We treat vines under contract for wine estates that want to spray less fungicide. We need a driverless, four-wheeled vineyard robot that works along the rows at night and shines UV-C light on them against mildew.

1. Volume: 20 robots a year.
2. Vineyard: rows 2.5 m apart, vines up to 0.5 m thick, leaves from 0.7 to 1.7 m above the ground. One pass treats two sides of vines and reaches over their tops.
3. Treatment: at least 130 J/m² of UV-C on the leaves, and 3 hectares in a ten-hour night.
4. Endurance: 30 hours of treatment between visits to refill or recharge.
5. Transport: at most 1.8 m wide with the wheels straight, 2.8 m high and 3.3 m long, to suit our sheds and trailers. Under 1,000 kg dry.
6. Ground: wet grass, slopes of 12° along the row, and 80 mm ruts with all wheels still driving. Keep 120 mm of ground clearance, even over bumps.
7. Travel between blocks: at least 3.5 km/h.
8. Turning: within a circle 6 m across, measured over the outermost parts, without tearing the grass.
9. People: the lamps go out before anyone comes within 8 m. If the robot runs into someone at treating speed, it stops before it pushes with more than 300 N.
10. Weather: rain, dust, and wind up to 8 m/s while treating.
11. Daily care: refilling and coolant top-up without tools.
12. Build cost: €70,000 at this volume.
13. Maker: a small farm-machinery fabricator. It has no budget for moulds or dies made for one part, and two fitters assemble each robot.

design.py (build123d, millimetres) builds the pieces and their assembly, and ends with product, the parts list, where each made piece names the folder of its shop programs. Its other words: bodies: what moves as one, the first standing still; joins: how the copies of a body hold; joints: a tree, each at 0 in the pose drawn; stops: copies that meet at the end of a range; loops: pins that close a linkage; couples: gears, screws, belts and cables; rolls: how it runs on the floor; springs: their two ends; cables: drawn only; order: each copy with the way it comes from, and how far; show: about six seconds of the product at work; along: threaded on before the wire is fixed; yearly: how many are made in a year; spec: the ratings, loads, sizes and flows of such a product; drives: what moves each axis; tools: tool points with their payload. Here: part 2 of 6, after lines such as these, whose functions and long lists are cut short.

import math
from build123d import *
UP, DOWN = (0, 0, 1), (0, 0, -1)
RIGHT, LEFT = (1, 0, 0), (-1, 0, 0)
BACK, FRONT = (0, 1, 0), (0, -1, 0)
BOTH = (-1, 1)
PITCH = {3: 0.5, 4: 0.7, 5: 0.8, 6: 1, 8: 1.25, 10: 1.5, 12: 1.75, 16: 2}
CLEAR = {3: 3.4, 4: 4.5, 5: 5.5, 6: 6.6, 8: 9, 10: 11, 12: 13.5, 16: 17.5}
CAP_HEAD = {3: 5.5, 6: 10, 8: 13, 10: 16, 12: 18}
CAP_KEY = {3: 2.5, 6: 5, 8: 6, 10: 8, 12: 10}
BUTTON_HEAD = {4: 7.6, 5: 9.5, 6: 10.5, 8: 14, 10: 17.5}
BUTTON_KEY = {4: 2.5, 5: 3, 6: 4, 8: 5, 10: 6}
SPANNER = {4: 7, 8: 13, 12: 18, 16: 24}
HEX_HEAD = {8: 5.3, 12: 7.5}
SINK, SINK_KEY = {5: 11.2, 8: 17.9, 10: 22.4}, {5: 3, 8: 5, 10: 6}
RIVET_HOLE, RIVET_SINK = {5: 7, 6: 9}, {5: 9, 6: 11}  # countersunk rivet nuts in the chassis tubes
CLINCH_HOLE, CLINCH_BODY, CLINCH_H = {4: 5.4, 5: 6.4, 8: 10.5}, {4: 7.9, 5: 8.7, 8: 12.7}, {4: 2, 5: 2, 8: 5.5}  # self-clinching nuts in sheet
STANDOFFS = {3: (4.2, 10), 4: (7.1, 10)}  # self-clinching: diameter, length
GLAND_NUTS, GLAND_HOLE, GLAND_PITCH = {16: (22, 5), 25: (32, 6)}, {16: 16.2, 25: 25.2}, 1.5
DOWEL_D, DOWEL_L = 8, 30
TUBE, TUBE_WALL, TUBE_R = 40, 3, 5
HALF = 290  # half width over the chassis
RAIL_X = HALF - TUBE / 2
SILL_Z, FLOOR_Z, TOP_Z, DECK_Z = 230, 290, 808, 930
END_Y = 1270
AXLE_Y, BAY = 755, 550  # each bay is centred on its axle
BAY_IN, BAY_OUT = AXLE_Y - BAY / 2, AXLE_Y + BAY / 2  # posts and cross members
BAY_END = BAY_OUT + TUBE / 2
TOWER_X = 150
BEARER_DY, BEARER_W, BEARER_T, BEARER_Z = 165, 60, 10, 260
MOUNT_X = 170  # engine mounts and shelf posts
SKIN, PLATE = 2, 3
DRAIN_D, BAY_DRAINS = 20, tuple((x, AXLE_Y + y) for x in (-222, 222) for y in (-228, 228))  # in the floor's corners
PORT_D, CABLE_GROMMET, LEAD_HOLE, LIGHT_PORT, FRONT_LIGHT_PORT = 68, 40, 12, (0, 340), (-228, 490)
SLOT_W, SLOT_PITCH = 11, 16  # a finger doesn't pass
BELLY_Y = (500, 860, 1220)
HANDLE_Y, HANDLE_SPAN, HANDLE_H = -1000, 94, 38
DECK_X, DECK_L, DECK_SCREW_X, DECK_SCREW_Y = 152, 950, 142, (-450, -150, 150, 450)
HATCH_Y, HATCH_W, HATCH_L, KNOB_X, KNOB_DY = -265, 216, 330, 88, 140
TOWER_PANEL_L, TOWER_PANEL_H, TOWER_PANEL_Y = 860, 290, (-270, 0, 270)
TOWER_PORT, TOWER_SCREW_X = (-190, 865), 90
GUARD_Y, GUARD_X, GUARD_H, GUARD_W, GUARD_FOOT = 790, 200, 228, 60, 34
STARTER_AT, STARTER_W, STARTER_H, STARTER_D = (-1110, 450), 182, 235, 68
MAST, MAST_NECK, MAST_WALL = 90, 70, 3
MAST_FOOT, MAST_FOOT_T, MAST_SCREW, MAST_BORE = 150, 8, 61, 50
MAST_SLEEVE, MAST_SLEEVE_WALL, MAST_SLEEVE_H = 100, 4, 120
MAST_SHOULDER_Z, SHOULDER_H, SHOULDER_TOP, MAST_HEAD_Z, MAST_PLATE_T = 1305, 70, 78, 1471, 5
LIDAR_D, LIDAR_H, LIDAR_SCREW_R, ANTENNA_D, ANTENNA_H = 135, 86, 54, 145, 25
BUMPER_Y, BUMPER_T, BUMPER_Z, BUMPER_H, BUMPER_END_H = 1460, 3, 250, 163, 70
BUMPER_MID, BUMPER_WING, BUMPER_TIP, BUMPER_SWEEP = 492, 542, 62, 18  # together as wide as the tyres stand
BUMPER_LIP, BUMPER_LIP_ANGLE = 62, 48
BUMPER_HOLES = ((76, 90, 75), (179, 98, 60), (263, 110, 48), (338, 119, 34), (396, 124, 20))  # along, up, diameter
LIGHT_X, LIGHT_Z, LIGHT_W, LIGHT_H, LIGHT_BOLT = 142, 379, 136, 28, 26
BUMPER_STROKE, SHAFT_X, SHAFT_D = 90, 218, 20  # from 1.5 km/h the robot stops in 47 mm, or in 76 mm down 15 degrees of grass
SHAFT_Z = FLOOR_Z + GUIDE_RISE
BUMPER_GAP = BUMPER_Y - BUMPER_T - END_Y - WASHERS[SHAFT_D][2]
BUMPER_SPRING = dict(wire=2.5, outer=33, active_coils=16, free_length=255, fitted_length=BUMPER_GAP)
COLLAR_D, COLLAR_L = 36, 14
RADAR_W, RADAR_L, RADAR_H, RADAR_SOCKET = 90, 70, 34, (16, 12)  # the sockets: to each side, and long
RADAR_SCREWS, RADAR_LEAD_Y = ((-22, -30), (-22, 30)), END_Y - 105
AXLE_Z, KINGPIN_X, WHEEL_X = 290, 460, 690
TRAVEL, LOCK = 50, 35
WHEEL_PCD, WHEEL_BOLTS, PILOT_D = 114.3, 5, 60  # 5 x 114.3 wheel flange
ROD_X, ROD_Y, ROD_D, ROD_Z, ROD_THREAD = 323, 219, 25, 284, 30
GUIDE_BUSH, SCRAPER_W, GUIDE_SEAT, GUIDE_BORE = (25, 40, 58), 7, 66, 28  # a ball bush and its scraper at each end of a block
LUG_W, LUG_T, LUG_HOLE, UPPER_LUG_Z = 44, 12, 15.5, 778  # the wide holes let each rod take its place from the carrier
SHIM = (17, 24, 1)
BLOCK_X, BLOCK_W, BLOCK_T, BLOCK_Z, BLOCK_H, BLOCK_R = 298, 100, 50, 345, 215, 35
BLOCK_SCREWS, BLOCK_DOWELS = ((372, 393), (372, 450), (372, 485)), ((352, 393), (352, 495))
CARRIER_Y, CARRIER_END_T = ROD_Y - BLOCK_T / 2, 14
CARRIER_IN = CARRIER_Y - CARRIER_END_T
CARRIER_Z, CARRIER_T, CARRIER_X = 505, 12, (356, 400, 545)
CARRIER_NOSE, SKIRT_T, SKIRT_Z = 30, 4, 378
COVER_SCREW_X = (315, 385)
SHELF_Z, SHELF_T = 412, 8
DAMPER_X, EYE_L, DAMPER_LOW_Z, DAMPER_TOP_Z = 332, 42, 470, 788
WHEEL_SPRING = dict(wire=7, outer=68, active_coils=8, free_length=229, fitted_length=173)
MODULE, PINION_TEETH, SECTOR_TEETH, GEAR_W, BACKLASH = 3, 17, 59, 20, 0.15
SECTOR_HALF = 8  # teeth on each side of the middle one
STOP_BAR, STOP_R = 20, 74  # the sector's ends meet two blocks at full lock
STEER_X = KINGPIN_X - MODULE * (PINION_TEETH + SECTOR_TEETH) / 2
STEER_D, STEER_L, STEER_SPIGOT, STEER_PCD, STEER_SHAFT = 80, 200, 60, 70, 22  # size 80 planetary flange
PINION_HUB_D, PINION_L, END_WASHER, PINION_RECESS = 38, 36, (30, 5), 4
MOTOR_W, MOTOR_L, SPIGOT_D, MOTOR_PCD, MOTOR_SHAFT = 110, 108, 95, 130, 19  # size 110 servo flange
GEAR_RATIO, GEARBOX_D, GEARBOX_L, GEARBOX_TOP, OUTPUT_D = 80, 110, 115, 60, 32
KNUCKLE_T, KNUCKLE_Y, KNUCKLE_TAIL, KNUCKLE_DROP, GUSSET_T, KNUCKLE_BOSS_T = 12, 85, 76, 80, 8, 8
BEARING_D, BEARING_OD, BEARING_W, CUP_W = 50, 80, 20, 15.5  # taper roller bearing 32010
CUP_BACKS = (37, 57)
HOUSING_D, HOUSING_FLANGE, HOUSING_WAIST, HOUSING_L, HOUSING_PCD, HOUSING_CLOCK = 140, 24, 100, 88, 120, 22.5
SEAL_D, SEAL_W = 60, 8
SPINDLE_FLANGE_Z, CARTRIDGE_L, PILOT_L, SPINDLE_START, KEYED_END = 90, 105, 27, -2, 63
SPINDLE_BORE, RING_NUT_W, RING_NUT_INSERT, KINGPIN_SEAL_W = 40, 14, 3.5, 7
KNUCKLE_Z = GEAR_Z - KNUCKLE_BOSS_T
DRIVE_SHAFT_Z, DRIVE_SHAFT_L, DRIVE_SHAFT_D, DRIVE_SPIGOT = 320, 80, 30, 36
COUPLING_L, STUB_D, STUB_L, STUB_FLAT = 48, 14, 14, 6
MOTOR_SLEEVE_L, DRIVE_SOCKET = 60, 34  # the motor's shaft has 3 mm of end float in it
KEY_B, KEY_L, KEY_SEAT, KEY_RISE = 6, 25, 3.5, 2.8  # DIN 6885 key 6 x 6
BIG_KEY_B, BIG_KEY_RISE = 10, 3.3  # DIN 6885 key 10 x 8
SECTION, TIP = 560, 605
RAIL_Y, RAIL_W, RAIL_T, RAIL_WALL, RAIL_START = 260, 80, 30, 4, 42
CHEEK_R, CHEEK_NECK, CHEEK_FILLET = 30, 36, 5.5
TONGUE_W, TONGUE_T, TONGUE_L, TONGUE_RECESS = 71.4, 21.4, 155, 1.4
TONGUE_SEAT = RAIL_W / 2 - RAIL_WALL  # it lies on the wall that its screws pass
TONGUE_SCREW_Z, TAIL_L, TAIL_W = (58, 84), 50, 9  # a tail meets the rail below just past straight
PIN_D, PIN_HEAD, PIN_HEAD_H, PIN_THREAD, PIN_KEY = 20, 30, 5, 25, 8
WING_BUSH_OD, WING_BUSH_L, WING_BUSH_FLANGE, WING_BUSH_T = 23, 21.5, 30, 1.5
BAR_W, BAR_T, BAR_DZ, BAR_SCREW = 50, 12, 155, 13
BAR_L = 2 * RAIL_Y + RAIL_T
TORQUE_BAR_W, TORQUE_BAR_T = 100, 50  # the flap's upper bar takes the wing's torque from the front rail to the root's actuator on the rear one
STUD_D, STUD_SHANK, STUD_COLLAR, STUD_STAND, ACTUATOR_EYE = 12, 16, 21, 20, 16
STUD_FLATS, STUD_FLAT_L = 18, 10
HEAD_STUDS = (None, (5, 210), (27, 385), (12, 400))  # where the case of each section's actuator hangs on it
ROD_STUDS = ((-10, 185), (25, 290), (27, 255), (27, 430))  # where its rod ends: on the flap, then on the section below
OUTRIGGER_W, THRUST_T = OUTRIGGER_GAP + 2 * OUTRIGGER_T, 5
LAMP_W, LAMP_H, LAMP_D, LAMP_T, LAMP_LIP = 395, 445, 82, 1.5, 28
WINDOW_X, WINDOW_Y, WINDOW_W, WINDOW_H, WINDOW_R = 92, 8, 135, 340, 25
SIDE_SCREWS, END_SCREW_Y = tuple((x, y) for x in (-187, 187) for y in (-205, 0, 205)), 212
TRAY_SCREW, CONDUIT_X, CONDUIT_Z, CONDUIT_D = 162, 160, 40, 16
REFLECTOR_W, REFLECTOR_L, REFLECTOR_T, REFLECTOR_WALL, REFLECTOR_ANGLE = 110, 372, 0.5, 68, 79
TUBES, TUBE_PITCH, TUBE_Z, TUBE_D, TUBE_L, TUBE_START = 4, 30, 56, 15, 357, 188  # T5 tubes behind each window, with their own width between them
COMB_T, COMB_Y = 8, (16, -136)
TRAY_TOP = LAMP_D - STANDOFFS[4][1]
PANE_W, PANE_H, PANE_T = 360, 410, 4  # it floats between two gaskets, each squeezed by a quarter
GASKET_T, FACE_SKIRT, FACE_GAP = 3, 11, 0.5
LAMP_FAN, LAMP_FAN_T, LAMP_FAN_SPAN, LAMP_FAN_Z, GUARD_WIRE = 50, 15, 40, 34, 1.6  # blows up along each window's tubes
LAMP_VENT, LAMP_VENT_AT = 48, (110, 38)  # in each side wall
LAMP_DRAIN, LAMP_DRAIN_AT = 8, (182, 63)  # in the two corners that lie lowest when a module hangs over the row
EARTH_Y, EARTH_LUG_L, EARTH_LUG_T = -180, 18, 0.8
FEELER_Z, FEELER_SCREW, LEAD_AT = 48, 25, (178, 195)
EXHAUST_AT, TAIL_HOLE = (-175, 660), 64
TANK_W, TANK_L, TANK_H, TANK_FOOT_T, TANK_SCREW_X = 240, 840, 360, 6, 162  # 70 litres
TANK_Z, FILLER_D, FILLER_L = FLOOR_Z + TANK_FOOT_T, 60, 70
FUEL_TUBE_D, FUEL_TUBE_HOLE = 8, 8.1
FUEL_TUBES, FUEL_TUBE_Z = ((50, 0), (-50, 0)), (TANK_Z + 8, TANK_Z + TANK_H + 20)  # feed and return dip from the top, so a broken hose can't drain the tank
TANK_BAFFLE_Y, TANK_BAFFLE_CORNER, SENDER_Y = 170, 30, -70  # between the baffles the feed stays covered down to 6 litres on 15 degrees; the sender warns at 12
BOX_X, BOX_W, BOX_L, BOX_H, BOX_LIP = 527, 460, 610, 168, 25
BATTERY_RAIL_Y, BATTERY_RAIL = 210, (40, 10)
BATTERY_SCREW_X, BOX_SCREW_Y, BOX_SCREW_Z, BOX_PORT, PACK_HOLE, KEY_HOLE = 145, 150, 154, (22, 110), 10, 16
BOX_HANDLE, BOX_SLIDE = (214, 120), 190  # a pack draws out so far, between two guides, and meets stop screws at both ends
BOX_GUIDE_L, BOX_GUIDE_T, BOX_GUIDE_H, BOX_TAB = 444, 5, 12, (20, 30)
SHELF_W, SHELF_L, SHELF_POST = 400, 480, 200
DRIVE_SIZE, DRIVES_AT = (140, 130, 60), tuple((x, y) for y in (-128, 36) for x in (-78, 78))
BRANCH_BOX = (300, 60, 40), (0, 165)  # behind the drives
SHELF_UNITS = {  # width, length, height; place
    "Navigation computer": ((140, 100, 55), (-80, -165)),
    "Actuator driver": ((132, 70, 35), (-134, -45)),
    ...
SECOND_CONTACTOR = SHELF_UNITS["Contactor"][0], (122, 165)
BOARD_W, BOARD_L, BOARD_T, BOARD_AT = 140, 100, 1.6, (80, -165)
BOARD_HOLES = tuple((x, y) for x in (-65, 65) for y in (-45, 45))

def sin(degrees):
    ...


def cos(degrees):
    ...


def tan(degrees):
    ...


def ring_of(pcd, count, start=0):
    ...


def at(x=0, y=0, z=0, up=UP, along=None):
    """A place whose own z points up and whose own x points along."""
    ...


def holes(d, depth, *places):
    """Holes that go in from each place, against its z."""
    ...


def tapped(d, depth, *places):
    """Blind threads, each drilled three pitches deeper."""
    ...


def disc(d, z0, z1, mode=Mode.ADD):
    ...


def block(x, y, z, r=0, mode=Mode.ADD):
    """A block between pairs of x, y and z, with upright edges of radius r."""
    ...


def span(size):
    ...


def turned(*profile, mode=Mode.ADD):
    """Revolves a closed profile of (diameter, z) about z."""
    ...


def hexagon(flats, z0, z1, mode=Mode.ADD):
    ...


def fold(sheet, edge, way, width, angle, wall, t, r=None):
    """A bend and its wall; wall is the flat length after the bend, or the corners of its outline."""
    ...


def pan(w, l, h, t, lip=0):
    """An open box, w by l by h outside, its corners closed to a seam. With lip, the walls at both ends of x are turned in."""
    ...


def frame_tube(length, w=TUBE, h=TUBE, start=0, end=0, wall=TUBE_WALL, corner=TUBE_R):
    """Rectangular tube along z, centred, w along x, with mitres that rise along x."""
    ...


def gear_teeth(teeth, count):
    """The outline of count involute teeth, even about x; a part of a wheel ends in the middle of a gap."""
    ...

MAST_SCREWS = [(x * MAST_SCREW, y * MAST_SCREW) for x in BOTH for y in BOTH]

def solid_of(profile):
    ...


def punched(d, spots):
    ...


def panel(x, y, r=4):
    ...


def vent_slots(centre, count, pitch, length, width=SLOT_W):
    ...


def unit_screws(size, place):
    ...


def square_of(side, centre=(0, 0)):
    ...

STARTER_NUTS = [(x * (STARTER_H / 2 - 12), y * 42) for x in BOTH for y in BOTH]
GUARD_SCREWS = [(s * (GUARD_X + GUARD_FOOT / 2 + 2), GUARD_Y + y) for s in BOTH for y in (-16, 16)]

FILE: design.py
def make_starter_box():
    """x is up, z into the robot."""
    with BuildPart() as box:
        pan(STARTER_H, STARTER_W, STARTER_D, SKIN, lip=22)
        holes(CLINCH_HOLE[4], SKIN, *[(x, y, STARTER_D) for x, y in STARTER_NUTS])
        holes(CLEAR[5], SKIN, *[at(STARTER_H / 2, s * 55, STARTER_D / 2, RIGHT) for s in BOTH])
    return box.part


DECK_SCREWS = [(s * DECK_SCREW_X, y) for s in BOTH for y in DECK_SCREW_Y]
KNOBS = [(s * KNOB_X, HATCH_Y + k * KNOB_DY) for s in BOTH for k in BOTH]


def make_deck():
    with BuildPart() as deck:
        with BuildSketch():
            RectangleRounded(2 * DECK_X, DECK_L, 5)
            punched(CLEAR[5], DECK_SCREWS)
            punched(CLEAR[8], MAST_SCREWS)
            punched(CLINCH_HOLE[5], KNOBS)
            Circle(CABLE_GROMMET / 2, mode=Mode.SUBTRACT)
            with Locations((0, HATCH_Y)):  # the way to the filler
                RectangleRounded(HATCH_W - 36, HATCH_L - 90, 15, mode=Mode.SUBTRACT)
        extrude(amount=PLATE)
    return deck.part


def make_hatch():
    with BuildPart() as hatch:
        with BuildSketch():
            panel(span(HATCH_W), (HATCH_Y - HATCH_L / 2, HATCH_Y + HATCH_L / 2), 8)
            punched(CLEAR[5], KNOBS)
        extrude(amount=SKIN)
    return hatch.part


TOWER_HOLE = (-TOWER_PORT[0], TOWER_PORT[1] - DECK_Z + TUBE, SKIN)


def make_tower_panel():
    """y is up from its top, z into the robot."""
    with BuildPart() as side:
        block(span(TOWER_PANEL_L), (2 * SKIN - TOWER_PANEL_H, -2 * SKIN), (0, SKIN))
        fold(Plane.XY, (0, -2 * SKIN), 90, TOWER_PANEL_L, 90, 28, SKIN)
        fold(Plane.XY, (0, 2 * SKIN - TOWER_PANEL_H), -90, TOWER_PANEL_L, 90, 12, SKIN)
        holes(CLEAR[5], SKIN, *[at(y, 0, TUBE / 2, BACK) for y in TOWER_PANEL_Y])
        holes(LEAD_HOLE, SKIN, TOWER_HOLE)
    return side.part


TOWER_SCREWS = [(s * TOWER_SCREW_X, DECK_Z - TUBE / 2) for s in BOTH]


def make_tower_front():
    with BuildPart() as cover:
        with BuildSketch():
            panel(span(2 * TOWER_X - TUBE - 4), (TOP_Z + 2 * SKIN, DECK_Z - 1))
            punched(CLEAR[5], TOWER_SCREWS)
        extrude(amount=SKIN)
    return cover.part


BELLY_SCREWS = [(s * RAIL_X, y) for s in BOTH for y in BELLY_Y]
BELLY_RADAR_Y = END_Y - RADAR_L / 2
BELLY_RADAR_SCREWS = [(x, BELLY_RADAR_Y + y) for y, x in RADAR_SCREWS]
BELLY_PORT = (RADAR_SOCKET[0], RADAR_LEAD_Y)


def belly_outline():
    panel(span(2 * HALF - 12), (BAY_IN - 14, END_Y - 6), 8)
    punched(CLEAR[5], BELLY_SCREWS + BELLY_RADAR_SCREWS)
    punched(LEAD_HOLE, [BELLY_PORT])


def make_belly_plate():
    with BuildPart() as plate:
        with BuildSketch():
            belly_outline()
            punched(TAIL_HOLE, [(EXHAUST_AT[0], AXLE_Y)])
            for row in range(4):  # warm air out, behind the baffle
                vent_slots((0, AXLE_Y + 114 * (row - 1.5)), 17, SLOT_PITCH, 105)
            middle = (BAY_END + END_Y - TUBE) / 2  # cool air in, before it
            vent_slots((0, middle - 42), 29, SLOT_PITCH, 75)
            for s in BOTH:
                vent_slots((2.5 * s * SLOT_PITCH, middle + 32), 2, SLOT_PITCH, 55)
                vent_slots((9 * s * SLOT_PITCH, middle + 42), 11, SLOT_PITCH, 75)
        extrude(amount=PLATE)
    return plate.part


def make_rear_belly_plate():
    with BuildPart() as plate:  # shut under the electrics bay but for its drain valves, with open drains behind it
        with BuildSketch():
            belly_outline()
            punched(DRAIN_D, [*BAY_DRAINS, *[(s * MOUNT_X, END_Y - 2 * TUBE) for s in BOTH]])
        extrude(amount=PLATE)
    return plate.part


def make_inverter_guard():
    """Drawn on its top."""
    with BuildPart() as guard:
        flat, leg = 2 * GUARD_X - 4 * PLATE, GUARD_H - 4 * PLATE
        block(span(flat), span(GUARD_W), (0, PLATE))
        for way in BOTH:
            side = fold(Plane.XY, (way * flat / 2, 0), 90 - 90 * way, GUARD_W, 90, leg, PLATE)
            fold(side, (0, leg), 90, GUARD_W, -90, GUARD_FOOT - PLATE, PLATE)
        holes(CLEAR[4], PLATE, *[(x, y - GUARD_Y, GUARD_H) for x, y in GUARD_SCREWS])
    return guard.part


BATTERY_SCREWS, PACK_SCREWS = ([(s * BATTERY_SCREW_X, k * y) for s in BOTH for k in BOTH] for y in (BATTERY_RAIL_Y, RAIL_Y))  # the battery to its box, the box to its bearers
BOX_RADAR_X = (BOX_W - RADAR_L) / 2
BOX_RADAR_SCREWS = [(BOX_RADAR_X + x, y) for x, y in RADAR_SCREWS]
BOX_SCREWS = [(s, k * BOX_SCREW_Y) for s in BOTH for k in BOTH]
BOX_PORTS = [at(-BOX_W / 2, s * BOX_PORT[0], BOX_PORT[1], LEFT) for s in BOTH]
BOX_HANDLES = [(BOX_HANDLE[0], s * BOX_HANDLE[1]) for s in BOTH]
BOX_HANDLE_SCREWS = [(x, y + s * HANDLE_SPAN / 2) for x, y in BOX_HANDLES for s in BOTH]
BOX_LID_W, BOX_LID_L = BOX_W + 2 * SKIN, BOX_L + 2 * SKIN + 1


def make_battery_box():
    with BuildPart() as box:
        pan(BOX_W, BOX_L, BOX_H - SKIN, SKIN)
        holes(CLEAR[8], SKIN, *[(x, y, SKIN) for x, y in BATTERY_SCREWS])
        holes(CLINCH_HOLE[8], SKIN, *[(x, y, SKIN) for x, y in PACK_SCREWS])
        holes(CLEAR[5], SKIN, *[(x, y, SKIN) for x, y in BOX_RADAR_SCREWS])
        holes(CLINCH_HOLE[4], SKIN, *[at(s * BOX_W / 2, y, BOX_SCREW_Z, (s, 0, 0)) for s, y in BOX_SCREWS])
        holes(GLAND_HOLE[25], SKIN, *BOX_PORTS)
        holes(CLEAR[6], SKIN, *[(x, y, SKIN) for x, y in BOX_HANDLE_SCREWS])
    return box.part


def make_box_guide():
    """Runs beside a bearer; y is up from the box's underside."""
    start, (tab, deep) = -BOX_GUIDE_L / 2, BOX_TAB
    with BuildPart() as guide:
        with BuildSketch():
            Polygon((start, 0), (start, -deep), (start + tab, -deep), (start + tab, -BOX_GUIDE_H), (-start, -BOX_GUIDE_H), (-start, 0), align=None)
        extrude(amount=BOX_GUIDE_T, dir=UP)
    return guide.part


def make_battery_lid():
    with BuildPart() as lid:
        pan(BOX_LID_W, BOX_LID_L, BOX_LIP, SKIN)
        holes(CLEAR[4], SKIN, *[at(s * BOX_LID_W / 2, y, BOX_H + SKIN - BOX_SCREW_Z, (s, 0, 0)) for s, y in BOX_SCREWS])
    return lid.part


# Fuel tank


def make_tank_shell():
    """x is the robot's y, y is up."""
    with BuildPart() as shell:
        pan(TANK_L, TANK_H, TANK_W - SKIN, SKIN)
        holes(FILLER_D - 6, SKIN, *[at(y, TANK_H / 2, TANK_W / 2, BACK) for y in (HATCH_Y, SENDER_Y)])
        holes(FUEL_TUBE_HOLE, SKIN, *[at(y, TANK_H / 2, TANK_W / 2 + x, BACK) for x, y in FUEL_TUBES])
    return shell.part


def make_tank_side():
    with BuildPart() as side:
        block(span(TANK_L), span(TANK_H), (0, SKIN), 2)
    return side.part


def make_tank_baffle():
    """Fuel and air pass its corners."""
    with BuildPart() as baffle:
        with BuildSketch() as outline:
            Rectangle(TANK_W - 2 * SKIN, TANK_H - 2 * SKIN)
            chamfer(outline.vertices(), TANK_BAFFLE_CORNER)
        extrude(amount=SKIN)
    return baffle.part


def make_tank_foot():
    with BuildPart() as foot:
        with BuildSketch():
            RectangleRounded(2 * TANK_SCREW_X + 20, 50, 5)
            punched(CLEAR[6], [(s * TANK_SCREW_X, 0) for s in BOTH])
        extrude(amount=TANK_FOOT_T)
    return foot.part


FILLER_PITCH, FILLER_THREAD = 2, 16
FILLER_RELIEF = (FILLER_D - 3, FILLER_L - FILLER_THREAD - 4, FILLER_L - FILLER_THREAD)


def make_filler_neck():
    root, low, high = FILLER_RELIEF
    with BuildPart() as neck:
        turned((FILLER_D - 6, 0), (FILLER_D, 0), (FILLER_D, low), (root, low), (root, high), (FILLER_D, high), (FILLER_D, FILLER_L - 1.5), (root, FILLER_L), (FILLER_D - 6, FILLER_L))
    return neck.part


def make_fuel_tube():
    length = FUEL_TUBE_Z[1] - FUEL_TUBE_Z[0]
    with BuildPart() as tube:
        disc(FUEL_TUBE_D, 0, length)
        disc(FUEL_TUBE_D - 2, 0, length, Mode.SUBTRACT)
    return tube.part


# Mast


def make_mast_foot():
    with BuildPart() as foot:
        with BuildSketch():
            RectangleRounded(MAST_FOOT, MAST_FOOT, 12)
            Circle(MAST_BORE / 2, mode=Mode.SUBTRACT)
            punched(CLEAR[8], MAST_SCREWS)
        extrude(amount=MAST_FOOT_T)
    return foot.part


MAST_Z = DECK_Z + PLATE + MAST_FOOT_T
NECK_Z = MAST_SHOULDER_Z + SHOULDER_H


def make_mast_tube():
    with BuildPart() as tube:
        frame_tube(MAST_SHOULDER_Z - MAST_Z, MAST, MAST, wall=MAST_WALL, corner=4)
    return tube.part


def make_mast_sleeve():
    with BuildPart() as sleeve:
        frame_tube(MAST_SLEEVE_H, MAST_SLEEVE, MAST_SLEEVE, wall=MAST_SLEEVE_WALL, corner=6)
    return sleeve.part


def make_mast_shoulder():
    """Drawn on its top: four sides flare down to the tube."""
    flare = math.degrees(math.atan2(MAST - SHOULDER_TOP, 2 * SHOULDER_H))
    back = 2 * MAST_WALL * tan(45 - flare / 2)
    flat, side, foot = SHOULDER_TOP - 2 * back, SHOULDER_H / cos(flare) - back - MAST_WALL * tan(flare), MAST / 2 - MAST_WALL - 0.4
    with BuildPart() as shoulder:
        block(span(flat), span(flat), (0, MAST_WALL))
        for way in range(0, 360, 90):
            top = foot - side * sin(flare)
            fold(Plane.XY, (flat / 2 * cos(way), flat / 2 * sin(way)), way, flat, 90 - flare, [(-top, 0), (top, 0), (foot, side), (-foot, side)], MAST_WALL)
        holes(CABLE_GROMMET, MAST_WALL, (0, 0, MAST_WALL))
    return shoulder.part


def make_mast_neck():
    with BuildPart() as neck:
        frame_tube(MAST_HEAD_Z - NECK_Z, MAST_NECK, MAST_NECK, wall=MAST_WALL, corner=4)
    return neck.part


def make_mast_head():
    with BuildPart() as head:
        with BuildSketch():
            Circle(LIDAR_D / 2 - 2)
            Circle(MAST_BORE / 2, mode=Mode.SUBTRACT)
            punched(CLEAR[6], ring_of(2 * LIDAR_SCREW_R, 4))
        extrude(amount=MAST_PLATE_T)
    return head.part


# Bumper: each plate is drawn with y up from the bumper's lower edge and z into the robot

BUMPER_FLAT = BUMPER_H - 2 * BUMPER_T * tan(BUMPER_LIP_ANGLE / 2)
BUMPER_SEAM = 0.7  # each plate stops so far short of its mitre, for the weld
LIP_TAPER = BUMPER_LIP * sin(BUMPER_LIP_ANGLE) * tan(BUMPER_SWEEP / 2)


def bumper_lip(length):
    half = length / 2 - BUMPER_SEAM
    return fold(Plane.XY, (0, BUMPER_FLAT), 90, 2 * half, BUMPER_LIP_ANGLE, [(-half, 0), (half, 0), (half - LIP_TAPER, BUMPER_LIP), (LIP_TAPER - half, BUMPER_LIP)], BUMPER_T)


LIP_FACE = Pos(0, BUMPER_H) * Rot(BUMPER_LIP_ANGLE, 0, 0)  # the lip's outer face, y from the crease


def make_bumper_middle():
    with BuildPart() as middle:
        with BuildSketch():
            with Locations((0, 2 * BUMPER_T)):
                Rectangle(BUMPER_MID - 2 * BUMPER_SEAM, BUMPER_FLAT - 2 * BUMPER_T, align=(Align.CENTER, Align.MIN))
            with Locations(*[(s * LIGHT_X, LIGHT_Z - BUMPER_Z) for s in BOTH]):
                RectangleRounded(LIGHT_W, LIGHT_H, 3, mode=Mode.SUBTRACT)
            punched(CLEAR[10], [(s * SHAFT_X, SHAFT_Z - BUMPER_Z) for s in BOTH])
        extrude(amount=BUMPER_T)
        bumper_lip(BUMPER_MID)
        fold(Plane.XY, (0, 2 * BUMPER_T), -90, BUMPER_MID - 2 * BUMPER_SEAM, 90, 28, BUMPER_T)
        holes(CLEAR[6], BUMPER_T, *[LIP_FACE * Pos(s * LIGHT_X, LIGHT_BOLT, BUMPER_T) for s in BOTH])
    return middle.part


def bumper_wing(way):
    with BuildPart() as wing:
        half = BUMPER_WING / 2 - BUMPER_SEAM
        with BuildSketch():
            Polygon((-way * half, 2 * BUMPER_T), (way * half, BUMPER_H - BUMPER_END_H), (way * half, BUMPER_FLAT), (-way * half, BUMPER_FLAT), align=None)
            for along, up, d in BUMPER_HOLES:
                punched(d, [(way * (along - BUMPER_WING / 2), up)])
        extrude(amount=BUMPER_T)
        bumper_lip(BUMPER_WING)
    return wing.part


def make_left_bumper_wing():
    return bumper_wing(1)


def make_right_bumper_wing():
    return bumper_wing(-1)


def make_bumper_tip():
    with BuildPart() as tip:
        block(span(BUMPER_TIP - 2 * BUMPER_SEAM), (BUMPER_H - BUMPER_END_H, BUMPER_FLAT), (0, BUMPER_T))
        bumper_lip(BUMPER_TIP)
    return tip.part


def make_bumper_socket():
    with BuildPart() as socket:  # meets the spring's washer at the end of the stroke
        turned((SHAFT_D + 1, 0), (SHAFT_D + 5, 0), (SHAFT_D + 5, BUMPER_GAP - BUMPER_STROKE), (SHAFT_D + 1, BUMPER_GAP - BUMPER_STROKE))
    return socket.part


def screwed_end(d, z, length, land=0, m=16):
    """A threaded spigot below the shoulder at z, with its relief and a land that centres a washer, as (diameter, z)."""
    relief, root = z - land, round(m - 1.5 * PITCH[m], 1)
    run = relief - 2 * PITCH[m]
    return [(root, z - length), (m, z - length + (m - root) / 2), (m, run), (root, run), (root, relief), *[(m, relief), (m, z)] * (land > 0), (d - 1, z), (d, z + 0.5)]


def ground_shaft(d, length, m, depth):
    """Hardened and ground shaft, tapped at both ends."""
    with BuildPart() as shaft:
        turned(*solid_of([(d - 2, 0), (d, 1), (d, length - 1), (d - 2, length)]))
        tapped(m, depth, at(z=length), at(up=DOWN))
    return shaft.part


SHAFT_L, SHAFT_THREAD = BUMPER_Y - BUMPER_T - BAY_OUT + TUBE / 2, 20


def make_bumper_shaft():
    return ground_shaft(SHAFT_D, SHAFT_L, 10, SHAFT_THREAD)


def make_bumper_collar():
    with BuildPart() as collar:  # rests on the inner guide, over the switch
        disc(COLLAR_D, 0, COLLAR_L)
        disc(CLEAR[10], 0, COLLAR_L, Mode.SUBTRACT)
    return collar.part


def coil(sizes):
    with BuildPart() as spring:
        turned((sizes["outer"] - 2 * sizes["wire"], 0), (sizes["outer"], 0), (sizes["outer"], sizes["fitted_length"]), (sizes["outer"] - 2 * sizes["wire"], sizes["fitted_length"]))
    return spring.part


def make_bumper_spring():
    return coil(BUMPER_SPRING)


# Electrics plates and board

SHELF_POSTS = [(x * MOUNT_X, y * BEARER_DY) for x in BOTH for y in BOTH]
DRIVE_SCREWS = [spot for place in DRIVES_AT for spot in unit_screws(DRIVE_SIZE, place)] + unit_screws(*BRANCH_BOX)
UNIT_SCREWS = [spot for unit in (*SHELF_UNITS.values(), SECOND_CONTACTOR) for spot in unit_screws(*unit)]


def make_drive_plate():
    with BuildPart() as plate:
        with BuildSketch():
            RectangleRounded(SHELF_W, SHELF_L, 8)
            punched(CLEAR[8], SHELF_POSTS)
            punched(CLINCH_HOLE[5], DRIVE_SCREWS)
        extrude(amount=PLATE)
    return plate.part


def make_shelf():
    with BuildPart() as shelf:
        with BuildSketch():
            RectangleRounded(SHELF_W, SHELF_L, 8)
            punched(CLEAR[8], SHELF_POSTS)
            punched(CLINCH_HOLE[5], UNIT_SCREWS)
            punched(STANDOFFS[3][0], [(BOARD_AT[0] + x, BOARD_AT[1] + y) for x, y in BOARD_HOLES])
        extrude(amount=PLATE)
    return shelf.part


def make_control_board():
    with BuildPart() as board:
        with BuildSketch():
            Rectangle(BOARD_W, BOARD_L)
            punched(3.2, BOARD_HOLES)
        extrude(amount=BOARD_T)
    return board.part


# Corner

HOUSING_SCREWS = ring_of(HOUSING_PCD, 4, HOUSING_CLOCK)
MOTOR_SCREWS = ring_of(MOTOR_PCD, 4, 45)
WHEEL_SCREWS = ring_of(WHEEL_PCD, WHEEL_BOLTS)
SEAT = BEARING_OD - 0.02
HOUSING_OUTSIDE = [(SPIGOT_D - 1, -3), (SPIGOT_D - 0.04, -2.5), (SPIGOT_D - 0.04, 0), (HOUSING_D - 1, 0), (HOUSING_D, 0.5), (HOUSING_D, HOUSING_FLANGE), (HOUSING_WAIST, HOUSING_FLANGE + 12), (HOUSING_WAIST, HOUSING_L - 1), (HOUSING_WAIST - 2, HOUSING_L)]
HOUSING_INSIDE = [(SEAT + 2, -3), (SEAT, -2), (SEAT, CUP_BACKS[0]), (BEARING_OD - 7, CUP_BACKS[0]), (BEARING_OD - 7, CUP_BACKS[1]), (SEAT, CUP_BACKS[1]), (SEAT, HOUSING_L - 1), (SEAT + 2, HOUSING_L)]


def make_bearing_housing():
    with BuildPart() as housing:
        turned(*HOUSING_OUTSIDE, *HOUSING_INSIDE[::-1])
        holes(10, HOUSING_FLANGE + 12, *[at(x, y, 0, DOWN) for x, y in HOUSING_SCREWS])
    return housing.part


JOURNAL, CONE_BACKS = BEARING_D + 0.02, (CUP_BACKS[0] - BEARING_W, CUP_BACKS[1] + BEARING_W)
SPINDLE_END = CARTRIDGE_L + PILOT_L
SPINDLE_OUTSIDE = [(BEARING_D - 3, SPINDLE_START), (BEARING_D, SPINDLE_START + 1.5), (BEARING_D, CONE_BACKS[0] + 1), (BEARING_D - 2.4, CONE_BACKS[0] + 1), (BEARING_D - 2.4, CONE_BACKS[0] + 5), (JOURNAL, CONE_BACKS[0] + 5), (JOURNAL, CONE_BACKS[1]),
                   (SEAL_D - 2, CONE_BACKS[1]), (SEAL_D, CONE_BACKS[1] + 2), (SEAL_D, SPINDLE_FLANGE_Z), (HOUSING_D - 1, SPINDLE_FLANGE_Z), (HOUSING_D, SPINDLE_FLANGE_Z + 0.5), (HOUSING_D, CARTRIDGE_L - 0.5), (HOUSING_D - 1, CARTRIDGE_L),
                   (PILOT_D - 0.1, CARTRIDGE_L), (PILOT_D - 0.1, SPINDLE_END - 1), (PILOT_D - 2, SPINDLE_END)]
SPINDLE_INSIDE = [(OUTPUT_D + 2, SPINDLE_START), (OUTPUT_D, SPINDLE_START + 1), (OUTPUT_D, KEYED_END), (SPINDLE_BORE, KEYED_END), (SPINDLE_BORE, SPINDLE_END - 1), (SPINDLE_BORE + 2, SPINDLE_END)]


def make_spindle():
    with BuildPart() as spindle:
        turned(*SPINDLE_OUTSIDE, *SPINDLE_INSIDE[::-1])
        block((0, OUTPUT_D / 2 + BIG_KEY_RISE), span(BIG_KEY_B), (SPINDLE_START, KEYED_END), mode=Mode.SUBTRACT)
        holes(12, CARTRIDGE_L - SPINDLE_FLANGE_Z, *[(x, y, CARTRIDGE_L) for x, y in WHEEL_SCREWS])
    return spindle.part


def cartridge_seat(t):
    """In a plate t thick: a bearing housing from below, a motor or gearbox flange from above."""
    holes(SPIGOT_D, t, (0, 0, t))
    holes(8, t, *[(x, y, t) for x, y in MOTOR_SCREWS])
    with Locations(*[(x, -y, t) for x, y in HOUSING_SCREWS]):
        CounterSinkHole(CLEAR[10] / 2, SINK[10] / 2, counter_sink_angle=90)


def carrier_plan(tail, half, inset=0):
    """The carrier's outline about the kingpin, from x = tail to its nose."""
    slope = math.degrees(math.atan2(CARRIER_IN - CARRIER_NOSE, CARRIER_X[2] - CARRIER_X[1]))
    side = [(tail, half), (CARRIER_X[1] - inset / sin(slope), half), *[(CARRIER_X[1], CARRIER_IN)] * (half > CARRIER_IN), (CARRIER_X[2] - inset, CARRIER_NOSE - inset * tan(45 - slope / 2))]
    return Polygon(*[(x - KINGPIN_X, -y) for x, y in side], *[(x - KINGPIN_X, y) for x, y in side[::-1]], align=None)


def make_carrier_deck():
    with BuildPart() as deck:
        with BuildSketch() as plan:
            carrier_plan(CARRIER_X[0], CARRIER_IN)
            fillet(plan.vertices().group_by(Axis.X)[-1], 2 * SKIRT_T)
            punched(STEER_D + 4, [(STEER_X - KINGPIN_X, 0)])
        extrude(amount=CARRIER_T)
        cartridge_seat(CARRIER_T)
    return deck.part


CARRIER_BACK = BLOCK_X + 2


def make_carrier_end():
    """y is up."""
    with BuildPart() as end:
        with BuildSketch():
            panel((CARRIER_BACK, CARRIER_X[1]), (SKIRT_Z, CARRIER_Z + CARRIER_T), 3)
            punched(CLEAR[10], BLOCK_SCREWS)
            punched(DOWEL_D, BLOCK_DOWELS)
            punched(12, [(DAMPER_X, DAMPER_LOW_Z)])
        extrude(amount=CARRIER_END_T)
        tapped(4, 10, *[at(x, SKIRT_Z, CARRIER_END_T / 2, FRONT) for x in COVER_SCREW_X])
    return end.part

def make_carrier_skirt():
    """Drawn on its nose: x is the corner's y, y is up, z towards the kingpin."""
    run, rise = CARRIER_IN - CARRIER_NOSE, CARRIER_X[2] - CARRIER_X[1]
    angle = math.degrees(math.atan2(rise, run))
    back = 2 * SKIRT_T * tan(angle / 2)
    with BuildPart() as skirt:
        block(span(2 * (CARRIER_NOSE - back)), span(CARRIER_Z - SKIRT_Z), (0, SKIRT_T))
        for way in BOTH:
            fold(Plane.XY, (way * (CARRIER_NOSE - back), 0), 90 - 90 * way, CARRIER_Z - SKIRT_Z, angle, math.hypot(run, rise) - back, SKIRT_T)
    return skirt.part


STEER_SCREWS = ring_of(STEER_PCD, 4, 45)


def make_motor_shelf():
    """The lid of the gear case, drawn about the kingpin."""
    x = STEER_X - KINGPIN_X
    with BuildPart() as shelf:
        with BuildSketch() as plan:
            carrier_plan(CARRIER_BACK, CARRIER_IN, SKIRT_T)
            fillet(plan.vertices().group_by(Axis.X)[-1], SKIRT_T)
            Circle(HOUSING_D / 2 + 1, mode=Mode.SUBTRACT)
            punched(STEER_SPIGOT, [(x, 0)])
            punched(CLEAR[6], [(x + a, b) for a, b in STEER_SCREWS])
        extrude(amount=SHELF_T)
    return shelf.part


SECTOR_ARC = 180 * (2 * SECTOR_HALF + 1) / SECTOR_TEETH  # on each side
STEERING_STOPS = [Rot(0, 0, 180 + s * (SECTOR_ARC + LOCK)) * Pos(STOP_R + STOP_BAR / 2, s * STOP_BAR / 2, SKIRT_Z) for s in BOTH]
COVER_SCREWS = [*[(x - KINGPIN_X, s * (CARRIER_Y - CARRIER_END_T / 2)) for x in COVER_SCREW_X for s in BOTH], *[(stop.position.X, stop.position.Y) for stop in STEERING_STOPS]]


def make_steering_stop():
    with BuildPart() as stop:
        block(span(STOP_BAR), span(STOP_BAR), (0, SHELF_Z - SKIRT_Z))
        tapped(4, 10, at(up=DOWN))
    return stop.part


def make_gear_cover():
    """Floor and inner wall of the gear case, which is packed with grease."""
    half, tail = CARRIER_Y - 1, CARRIER_BACK + SKIN
    with BuildPart() as cover:
        with BuildSketch():
            carrier_plan(tail, half)
            Circle(HOUSING_D / 2 + 0.5, mode=Mode.SUBTRACT)
            punched(CLEAR[4], COVER_SCREWS)
        extrude(amount=SKIN)
        fold(Plane.XY, (tail - KINGPIN_X, 0), 180, 2 * half, 90, SHELF_Z + SHELF_T - SKIRT_Z - SKIN, SKIN)
    return cover.part


def make_guide_block():
    """Drawn about the guide's axis, from its lower end."""
    inner = BLOCK_X - ROD_X
    with BuildPart() as guide:
        with BuildSketch(Plane.XZ) as side:
            with Locations((inner, 0)):
                Rectangle(BLOCK_W, BLOCK_H, align=Align.MIN)
            fillet(side.vertices().group_by(Axis.X)[-1].sort_by(Axis.Y)[-1], BLOCK_R)
        extrude(amount=BLOCK_T / 2, both=True)
        holes(GUIDE_BORE, BLOCK_H, (0, 0, BLOCK_H))
        holes(GUIDE_BUSH[1], GUIDE_SEAT, at(z=BLOCK_H), at(up=DOWN))
        tapped(10, 23, *[at(x - ROD_X, s * BLOCK_T / 2, z - BLOCK_Z, (0, s, 0)) for x, z in BLOCK_SCREWS for s in BOTH])
        holes(DOWEL_D, BLOCK_T, *[at(x - ROD_X, BLOCK_T / 2, z - BLOCK_Z, BACK) for x, z in BLOCK_DOWELS])
    return guide.part


ROD_L = UPPER_LUG_Z - SHIM[2] - ROD_Z


def make_guide_rod():
    return ground_shaft(ROD_D, ROD_L, 12, ROD_THREAD)


def make_droop_stop():
    with BuildPart() as stop:
        turned((ROD_D + 0.2, 0), (BLOCK_T, 0), (BLOCK_T, BLOCK_Z - TRAVEL - ROD_Z), (ROD_D + 0.2, BLOCK_Z - TRAVEL - ROD_Z))
    return stop.part


def make_wheel_spring():
    return coil(WHEEL_SPRING)


def make_knuckle_top():
    with BuildPart() as top:
        with BuildSketch() as plan:
            with Locations((-KNUCKLE_TAIL, 0)):
                Rectangle(KNUCKLE_TAIL + GEARBOX_L, 2 * KNUCKLE_Y, align=(Align.MIN, Align.CENTER))
            fillet(plan.vertices().group_by(Axis.X)[0], 30)
            Circle(SPINDLE_BORE / 2, mode=Mode.SUBTRACT)
            punched(CLEAR[12], WHEEL_SCREWS)
        extrude(amount=KNUCKLE_T)
    return top.part


def make_knuckle_boss():
    with BuildPart() as boss:  # centres the knuckle on the kingpin's pilot
        with BuildSketch():
            Circle(HOUSING_D / 2 - 1)
            Circle(PILOT_D / 2, mode=Mode.SUBTRACT)
            punched(CLEAR[12], WHEEL_SCREWS)
        extrude(amount=KNUCKLE_BOSS_T)
    return boss.part


KNUCKLE_RISE = KNUCKLE_Z - AXLE_Z


def make_knuckle_face():
    """Drawn about the axle: y is up, z towards the gearbox."""
    with BuildPart() as face:
        with BuildSketch() as outline:
            with Locations((0, -KNUCKLE_DROP)):
                Rectangle(2 * KNUCKLE_Y, KNUCKLE_DROP + KNUCKLE_RISE, align=(Align.CENTER, Align.MIN))
            fillet(outline.vertices().group_by(Axis.Y)[0], 10)
        extrude(amount=KNUCKLE_T)
        cartridge_seat(KNUCKLE_T)
    return face.part


def make_knuckle_gusset():
    """Drawn from the kingpin and the axle, with y up."""
    top = KNUCKLE_RISE - KNUCKLE_T
    with BuildPart() as gusset:
        with BuildSketch():
            Polygon((-40, top), (-40, top - 25), (GEARBOX_L - 45, 12 - KNUCKLE_DROP), (GEARBOX_L, 12 - KNUCKLE_DROP), (GEARBOX_L, top), align=None)
        extrude(amount=GUSSET_T)
    return gusset.part


def make_steering_sector():
    with BuildPart() as sector:
        with BuildSketch():
            add(gear_teeth(SECTOR_TEETH, 2 * SECTOR_HALF + 1))
            Circle(HOUSING_D / 2 + 2)
            Circle(PILOT_D / 2, mode=Mode.SUBTRACT)
            punched(CLEAR[12], ring_of(WHEEL_PCD, WHEEL_BOLTS, 180))
        extrude(amount=GEAR_W)
    return sector.part


def make_steering_pinion():
    with BuildPart() as pinion:
        extrude(gear_teeth(PINION_TEETH, PINION_TEETH), GEAR_W, dir=UP)
        disc(PINION_HUB_D, GEAR_W, PINION_L)
        holes(STEER_SHAFT, PINION_L, (0, 0, PINION_L))
        block((0, STEER_SHAFT / 2 + KEY_RISE), span(KEY_B), (0, PINION_L), mode=Mode.SUBTRACT)
        holes(END_WASHER[0] + 1, PINION_RECESS, at(up=DOWN))
    return pinion.part


SEAL_TRACK = DRIVE_SHAFT_D - 0.04
STUB = STUB_D - 0.02
DRIVE_SHAFT_PROFILE = [(MOTOR_SHAFT - 2, 0), (MOTOR_SHAFT - 0.03, 1), (MOTOR_SHAFT - 0.03, DRIVE_SPIGOT), (DRIVE_SHAFT_D - 2, DRIVE_SPIGOT), (SEAL_TRACK, DRIVE_SPIGOT + 3), (SEAL_TRACK, DRIVE_SHAFT_L),
                       (STUB, DRIVE_SHAFT_L), (STUB, DRIVE_SHAFT_L + STUB_L - 0.5), (STUB_D - 1, DRIVE_SHAFT_L + STUB_L)]
MOTOR_SLEEVE_PROFILE = [(STUB_D - 1, -STUB_L), (STUB, 0.5 - STUB_L), (STUB, 0), (DRIVE_SHAFT_D, 0), (DRIVE_SHAFT_D, MOTOR_SLEEVE_L - 0.5), (DRIVE_SHAFT_D - 1, MOTOR_SLEEVE_L)]
DRIVE_KEY_Z, DRIVE_KEYWAY, STUB_FLAT_L = 17, 31, STUB_L - 2


def make_drive_shaft():
    with BuildPart() as shaft:
        turned(*solid_of(DRIVE_SHAFT_PROFILE))
        block((STUB_FLAT, STUB_D), span(STUB_D), (DRIVE_SHAFT_L + STUB_L - STUB_FLAT_L, DRIVE_SHAFT_L + STUB_L), mode=Mode.SUBTRACT)
        with BuildSketch(Plane.YZ.offset(MOTOR_SHAFT / 2 - KEY_SEAT)), Locations((0, DRIVE_KEY_Z)):
            SlotOverall(KEY_L, KEY_B, rotation=90)
        extrude(amount=KEY_B, mode=Mode.SUBTRACT)
    return shaft.part


def make_motor_sleeve():
    with BuildPart() as sleeve:
        turned(*solid_of(MOTOR_SLEEVE_PROFILE))
        block((STUB_FLAT, STUB_D), span(STUB_D), (-STUB_L, STUB_FLAT_L - STUB_L), mode=Mode.SUBTRACT)
        holes(MOTOR_SHAFT, DRIVE_SOCKET, (0, 0, MOTOR_SLEEVE_L))
        block((0, MOTOR_SHAFT / 2 + KEY_RISE), span(KEY_B), (MOTOR_SLEEVE_L - DRIVE_KEYWAY, MOTOR_SLEEVE_L), mode=Mode.SUBTRACT)
    return sleeve.part


# Wing. Rails and tongues are drawn with x along the section and y towards the vines

BAR_Z = (SECTION / 2 - BAR_DZ, SECTION / 2 + BAR_DZ)
BAR_SCREW_Z = [z + s * BAR_SCREW for z in BAR_Z for s in BOTH]
TORQUE_BAR_SCREWS = [y + s * BAR_SCREW for y in (BAR_W - TORQUE_BAR_W, 0) for s in BOTH]  # from the module's screws
RAIL_NUT_Z = ([BAR_Z[1] + y for y in TORQUE_BAR_SCREWS], *[BAR_SCREW_Z[2:]] * 3)
RAIL_STUDS = (ROD_STUDS[:2], (HEAD_STUDS[1], ROD_STUDS[2]), (HEAD_STUDS[2], ROD_STUDS[3]), (HEAD_STUDS[3],))


def wing_rail(section):
    """A rail that ends in the fork of the next hinge, or square at the wing's tip. Both rails of a section are drilled alike."""
    forked = section < 3
    with BuildPart() as rail:
        with BuildSketch(Plane.YZ.offset(RAIL_START)):
            Rectangle(RAIL_W, RAIL_T)
            Rectangle(RAIL_W - 2 * RAIL_WALL, RAIL_T - 2 * RAIL_WALL, mode=Mode.SUBTRACT)
        extrude(amount=(SECTION + CHEEK_R + 1 if forked else TIP) - RAIL_START)
        if forked:
            with BuildSketch() as fork:
                with Locations((SECTION - CHEEK_NECK, 0)):
                    Rectangle(SECTION, 2 * RAIL_W, align=(Align.MAX, Align.CENTER))
                    Rectangle(CHEEK_NECK, 2 * CHEEK_R, align=(Align.MIN, Align.CENTER))
                with Locations((SECTION, 0)):
                    Circle(CHEEK_R)
                fillet(fork.vertices().filter_by(lambda v: abs(v.X - SECTION + CHEEK_NECK) < 0.01 and abs(v.Y) < RAIL_W / 2), CHEEK_FILLET)
            extrude(amount=RAIL_T, both=True, mode=Mode.INTERSECT)
            holes(PIN_D, RAIL_T, (SECTION, 0, RAIL_T / 2))
        holes(STUD_SHANK, RAIL_T, *[(z, x, RAIL_T / 2) for x, z in RAIL_STUDS[section]])
        holes(CLEAR[6], RAIL_WALL, *[at(z, -RAIL_W / 2, 0, FRONT) for z in (*TONGUE_SCREW_Z, *BAR_SCREW_Z[:2])])
        with Locations(*[at(z, -RAIL_W / 2, 0, FRONT) for z in RAIL_NUT_Z[section]]):  # rivet nuts
            CounterSinkHole(RIVET_HOLE[6] / 2, RIVET_SINK[6] / 2, RAIL_WALL, 90)
    return rail.part


def make_flap_rail():
    return wing_rail(0)


def make_lower_rail():
    return wing_rail(1)


def make_upper_rail():
    return wing_rail(2)


def make_tip_rail():
    return wing_rail(3)


TONGUE_LEAD = 3
TONGUE_Y = TONGUE_W / 2 - TONGUE_SEAT  # the middle of its outline
TAIL_TIP = Vector(-TAIL_L, TONGUE_W / 2 - TAIL_W)
TAIL_ROOT = TAIL_TIP.normalized().rotate(Axis.Z, math.degrees(math.acos(TONGUE_W / 2 / TAIL_TIP.length))) * TONGUE_W / 2  # its flank runs into the round
TAIL = [(x, TONGUE_Y + y) for x, y in ((0, TONGUE_W / 2), (-TAIL_L, TONGUE_W / 2), (TAIL_TIP.X, TAIL_TIP.Y), (TAIL_ROOT.X, TAIL_ROOT.Y))]


def hinge_tongue(tail):
    with BuildPart() as tongue:
        with BuildSketch() as outline:
            with Locations((0, TONGUE_Y)):
                Circle(TONGUE_W / 2)
                Rectangle(TONGUE_L, TONGUE_W, align=(Align.MIN, Align.CENTER))
            chamfer(outline.vertices().group_by(Axis.X)[-1], TONGUE_LEAD)
            if tail:
                Polygon(*TAIL, align=None)
            Circle(WING_BUSH_OD / 2, mode=Mode.SUBTRACT)
        extrude(amount=TONGUE_T / 2, both=True)
        holes(WING_BUSH_FLANGE + 1, TONGUE_RECESS, at(z=TONGUE_T / 2), at(z=-TONGUE_T / 2, up=DOWN))
        tapped(6, 16, *[at(z, -TONGUE_SEAT, 0, FRONT) for z in (*TONGUE_SCREW_Z, *BAR_SCREW_Z[:2])])
    return tongue.part


def make_hinge_tongue():
    return hinge_tongue(tail=False)


def make_stop_tongue():
    return hinge_tongue(tail=True)


def pin_profile(grip):
    return [*screwed_end(PIN_D - 0.05, 0.2 - grip, PIN_THREAD, 1.5), (PIN_D - 0.05, 0), (PIN_HEAD, 0), (PIN_HEAD, 2), (PIN_HEAD - 8, PIN_HEAD_H)]


HINGE_PIN_PROFILE, ROOT_PIN_PROFILE = pin_profile(RAIL_T), pin_profile(OUTRIGGER_W)
PIN_SOCKET, PIN_PILOT = 6, (8.2, 9)


def hinge_pin(profile):
    with BuildPart() as pin:
        turned(*solid_of(profile))
        hexagon(PIN_KEY, PIN_HEAD_H - PIN_SOCKET, PIN_HEAD_H, Mode.SUBTRACT)
        holes(*PIN_PILOT, (0, 0, PIN_HEAD_H))
    return pin.part


def make_hinge_pin():
    return hinge_pin(HINGE_PIN_PROFILE)


def make_root_pin():
    return hinge_pin(ROOT_PIN_PROFILE)


def make_thrust_ring():
    with BuildPart() as ring:
        turned((PIN_D + 0.5, 0), (50, 0), (50, THRUST_T), (PIN_D + 0.5, THRUST_T))
    return ring.part


def stud_profile(grip):
    """Thread, shank, collar, journal and clip groove. The nut draws its washer against the shank's shoulder, so what the stud passes isn't crushed."""
    stand, journal = STUD_STAND + (RAIL_T - grip) / 2, STUD_D - 0.05
    groove = stand + ACTUATOR_EYE + 0.2
    return [*screwed_end(STUD_SHANK - 0.06, 0.1 - grip, 18.5, 1.2, STUD_D), (STUD_SHANK - 0.06, 0), (STUD_COLLAR, 0), (STUD_COLLAR, stand - 0.7), (STUD_COLLAR - 1, stand - 0.2),
            (journal, stand - 0.2), (journal, groove), (9, groove), (9, groove + 1.15), (journal, groove + 1.15), (journal, groove + 3.5), (STUD_D - 1.5, groove + 4.2)]


STUD_PROFILE, ROOT_STUD_PROFILE = stud_profile(RAIL_T), stud_profile(OUTRIGGER_W)


def actuator_stud(profile):
    top = profile[-8][1]
    with BuildPart() as stud:
        turned(*solid_of(profile))
        for s in BOTH:  # a spanner holds it here
            block(sorted((s * STUD_FLATS / 2, s * STUD_COLLAR)), span(STUD_COLLAR), (top - STUD_FLAT_L, top), mode=Mode.SUBTRACT)
    return stud.part


def make_root_stud():
    return actuator_stud(ROOT_STUD_PROFILE)


def make_actuator_stud():
    return actuator_stud(STUD_PROFILE)


TUBE_ROW = [(k - (TUBES - 1) / 2) * TUBE_PITCH for k in range(TUBES)]
TUBES_X = [s * WINDOW_X + x for s in BOTH for x in TUBE_ROW]
HOLDER_SCREWS = [(x, BAR_DZ) for x in TUBES_X]
REFLECTOR_SCREWS = [(s * WINDOW_X, -BAR_DZ) for s in BOTH]
BALLAST_SCREWS = [(0, s * BAR_DZ) for s in BOTH]
LAMP_TRAY_SCREWS = [(s * TRAY_SCREW, k * BAR_DZ) for s in BOTH for k in BOTH]
FACE_SCREWS = [*SIDE_SCREWS, *[(0, s * END_SCREW_Y) for s in BOTH]]
LAMP_FANS = [at(s * WINDOW_X, -LAMP_H / 2, LAMP_FAN_Z, FRONT) for s in BOTH]
LAMP_FAN_SCREWS = square_of(LAMP_FAN_SPAN)
LAMP_VENTS = [at(s * LAMP_W / 2, *LAMP_VENT_AT, (s, 0, 0)) for s in BOTH]
LAMP_DRAINS = [at(s * LAMP_DRAIN_AT[0], LAMP_H / 2, LAMP_DRAIN_AT[1], BACK) for s in BOTH]
TIE_SCREWS = [(x, END_SCREW_Y) for x in (-WINDOW_X, 0, WINDOW_X)]
BAR_FITTINGS = [(x, 0, 0) for x in (*TUBES_X, -WINDOW_X, 0, WINDOW_X)]  # the screws of holders, reflectors and ballast


def make_cross_bar():
    """x is across the wing, z towards the vines from the face that carries the module."""
    with BuildPart() as bar:
        block(span(BAR_L), span(BAR_W), (-BAR_T, 0))
        holes(CLEAR[6], BAR_T, *[(s * RAIL_Y, k * BAR_SCREW, 0) for s in BOTH for k in BOTH])
        holes(6, BAR_T, *[(s * TRAY_SCREW, 0, 0) for s in BOTH])
        tapped(4, 8.4, *BAR_FITTINGS)
    return bar.part


def make_torque_bar():
    """Drawn as a cross bar is; its extra width lies towards the root."""
    with BuildPart() as bar:
        block(span(BAR_L), (BAR_W / 2 - TORQUE_BAR_W, BAR_W / 2), (-TORQUE_BAR_T, 0))
        holes(CLEAR[6], TORQUE_BAR_T, *[(s * RAIL_Y, y, 0) for s in BOTH for y in TORQUE_BAR_SCREWS])
        tapped(6, BAR_T, *[(s * TRAY_SCREW, 0, 0) for s in BOTH])
        tapped(4, 8.4, *BAR_FITTINGS)
    return bar.part


def make_lamp_tray():
    with BuildPart() as tray:
        pan(LAMP_W, LAMP_H, TRAY_TOP, LAMP_T, LAMP_LIP)
        holes(CLEAR[6], LAMP_T, *[(x, y, LAMP_T) for x, y in LAMP_TRAY_SCREWS])
        holes(CLEAR[4], LAMP_T, *[(x, y, LAMP_T) for x, y in HOLDER_SCREWS + REFLECTOR_SCREWS + BALLAST_SCREWS + TIE_SCREWS])
        holes(STANDOFFS[4][0], LAMP_T, *[(x, y, TRAY_TOP) for x, y in SIDE_SCREWS])
        holes(4, LAMP_T, (0, EARTH_Y, LAMP_T))  # the earth stud
        holes(GLAND_HOLE[25], LAMP_T, *[at(s * CONDUIT_X, k * LAMP_H / 2, CONDUIT_Z, (0, k, 0)) for s in BOTH for k in BOTH])
        holes(LAMP_FAN - 4, LAMP_T, *LAMP_FANS)
        holes(CLEAR[4], LAMP_T, *[fan * Pos(*spot) for fan in LAMP_FANS for spot in LAMP_FAN_SCREWS])
        holes(LAMP_VENT, LAMP_T, *LAMP_VENTS)
        holes(LAMP_DRAIN, LAMP_T, *LAMP_DRAINS)
        holes(CLEAR[4], LAMP_T, *[at(s * LAMP_W / 2, k * FEELER_SCREW, FEELER_Z, (s, 0, 0)) for s in BOTH for k in BOTH])
        holes(8, LAMP_T, *[at(s * LAMP_W / 2, 0, FEELER_Z - 8, (s, 0, 0)) for s in BOTH])  # the feeler's lead
        holes(LEAD_HOLE, LAMP_T, *[(s * LEAD_AT[0], LEAD_AT[1], LAMP_T) for s in BOTH])  # the actuator's lead
    return tray.part


def make_tray_lip():
    """Carries the gasket across each end of the tray."""
    with BuildPart() as lip:
        with BuildSketch():
            with Locations((0, LAMP_H / 2 - LAMP_LIP)):
                Rectangle(LAMP_W - 2 * LAMP_LIP - 0.2, LAMP_LIP - LAMP_T, align=(Align.CENTER, Align.MIN))
            punched(STANDOFFS[4][0], [(0, END_SCREW_Y)])
        extrude(amount=LAMP_T)
    return lip.part


def make_lamp_face():
    """Drawn on its front. The skirts stiffen it on the gaskets and shed the rain."""
    over = 2 * (FACE_GAP + LAMP_T)
    with BuildPart() as face:
        pan(LAMP_W + over, LAMP_H + over, FACE_SKIRT, LAMP_T)
        with BuildSketch(), Locations(*[(s * WINDOW_X, WINDOW_Y) for s in BOTH]):
            RectangleRounded(WINDOW_W, WINDOW_H, WINDOW_R)
        extrude(amount=LAMP_T, mode=Mode.SUBTRACT)
        holes(CLEAR[4], LAMP_T, *[(x, y, LAMP_T) for x, y in FACE_SCREWS])
    return face.part


def make_lamp_gasket():
    with BuildPart() as gasket:
        with BuildSketch():
            Rectangle(PANE_W, PANE_H)
            RectangleRounded(LAMP_W - 2 * LAMP_LIP, LAMP_H - 2 * LAMP_LIP, 3, mode=Mode.SUBTRACT)
        extrude(amount=GASKET_T)
    return gasket.part


def make_reflector():
    with BuildPart() as reflector:
        with BuildSketch():
            Rectangle(REFLECTOR_W, REFLECTOR_L)
            punched(CLEAR[4], [*[(x, BAR_DZ) for x in TUBE_ROW], (0, -BAR_DZ)])
        extrude(amount=REFLECTOR_T)
        for way in BOTH:
            fold(Plane.XY, (way * REFLECTOR_W / 2, 0), 90 - 90 * way, REFLECTOR_L, REFLECTOR_ANGLE, REFLECTOR_WALL, REFLECTOR_T, 1)
    return reflector.part


def make_lamp_comb():
    """Cushions the tubes behind one window, and lets the air pass under them; y is up from the reflector."""
    with BuildPart() as comb:
        with BuildSketch():
            Rectangle(REFLECTOR_W - 2, TUBE_Z - TUBE_D, align=(Align.CENTER, Align.MIN))
            panel(span(REFLECTOR_W + 10), (TUBE_Z - TUBE_D - 2, TUBE_Z + 8), 2)
            with Locations(*[(x, TUBE_Z + TUBE_D) for x in TUBE_ROW]):
                SlotCenterToCenter(2 * TUBE_D, TUBE_D, rotation=90, mode=Mode.SUBTRACT)
            with Locations((0, 23)), GridLocations(34, 0, 3, 1):
                RectangleRounded(28, 34, 4, mode=Mode.SUBTRACT)
        extrude(amount=COMB_T)
    return comb.part


# Standard parts


def shank(d, length):
    turned((0, -length), (d - 1.2, -length), (d, 0.6 - length), (d, 0), (0, 0))


def make_cap_screw(d, length):
    with BuildPart() as screw:
        shank(d, length)
        turned((0, 0), (CAP_HEAD[d], 0), (CAP_HEAD[d], 0.9 * d), (CAP_HEAD[d] - 0.2 * d, d), (0, d))
        hexagon(CAP_KEY[d], 0.45 * d, d, Mode.SUBTRACT)
    return screw.part


def make_button_screw(d, length):
    with BuildPart() as screw:
        shank(d, length)
        turned((0, 0), (BUTTON_HEAD[d], 0), (BUTTON_HEAD[d], 0.1 * d), (0.8 * BUTTON_HEAD[d], 0.37 * d), (0.5 * BUTTON_HEAD[d], 0.55 * d), (0, 0.55 * d))
        hexagon(BUTTON_KEY[d], 0.2 * d, 0.55 * d, Mode.SUBTRACT)
    return screw.part


def make_sunk_screw(d, length):
    with BuildPart() as screw:
        turned((0, -length), (0.8 * d, -length), (d, 0.1 * d - length), (d, (d - SINK[d]) / 2), (SINK[d], 0), (0, 0))
        hexagon(SINK_KEY[d], -0.44 * d, 0, Mode.SUBTRACT)
    return screw.part


def make_hex_bolt(d, length):
    with BuildPart() as bolt:
        shank(d, length)
        hexagon(SPANNER[d], 0, HEX_HEAD[d])
    return bolt.part


def make_rivet_nut(d):
    """Drawn before it is set, with its head flush on z = 0."""
    hole, sink, length, neck = RIVET_HOLE[d], RIVET_SINK[d], 2.4 * d, 1.25 * d
    with BuildPart() as nut:
        turned((d + 0.6, 0), (sink, 0), (hole, (hole - sink) / 2), (hole, 0.4 - length), (hole - 0.8, -length), (d, -length), (d, -neck), (d + 0.6, -neck))
    return nut.part


def make_clinch_nut(d):
    with BuildPart() as nut:
        turned((d, -0.9), (CLINCH_HOLE[d], -0.9), (CLINCH_HOLE[d], 0), (CLINCH_BODY[d], 0), (CLINCH_BODY[d], CLINCH_H[d]), (d, CLINCH_H[d]))
    return nut.part


def make_earth_stud():
    with BuildPart() as stud:
        turned((0, 0), (4, 0), (4, 9.5), (3.1, 10), (0, 10))
    return stud.part
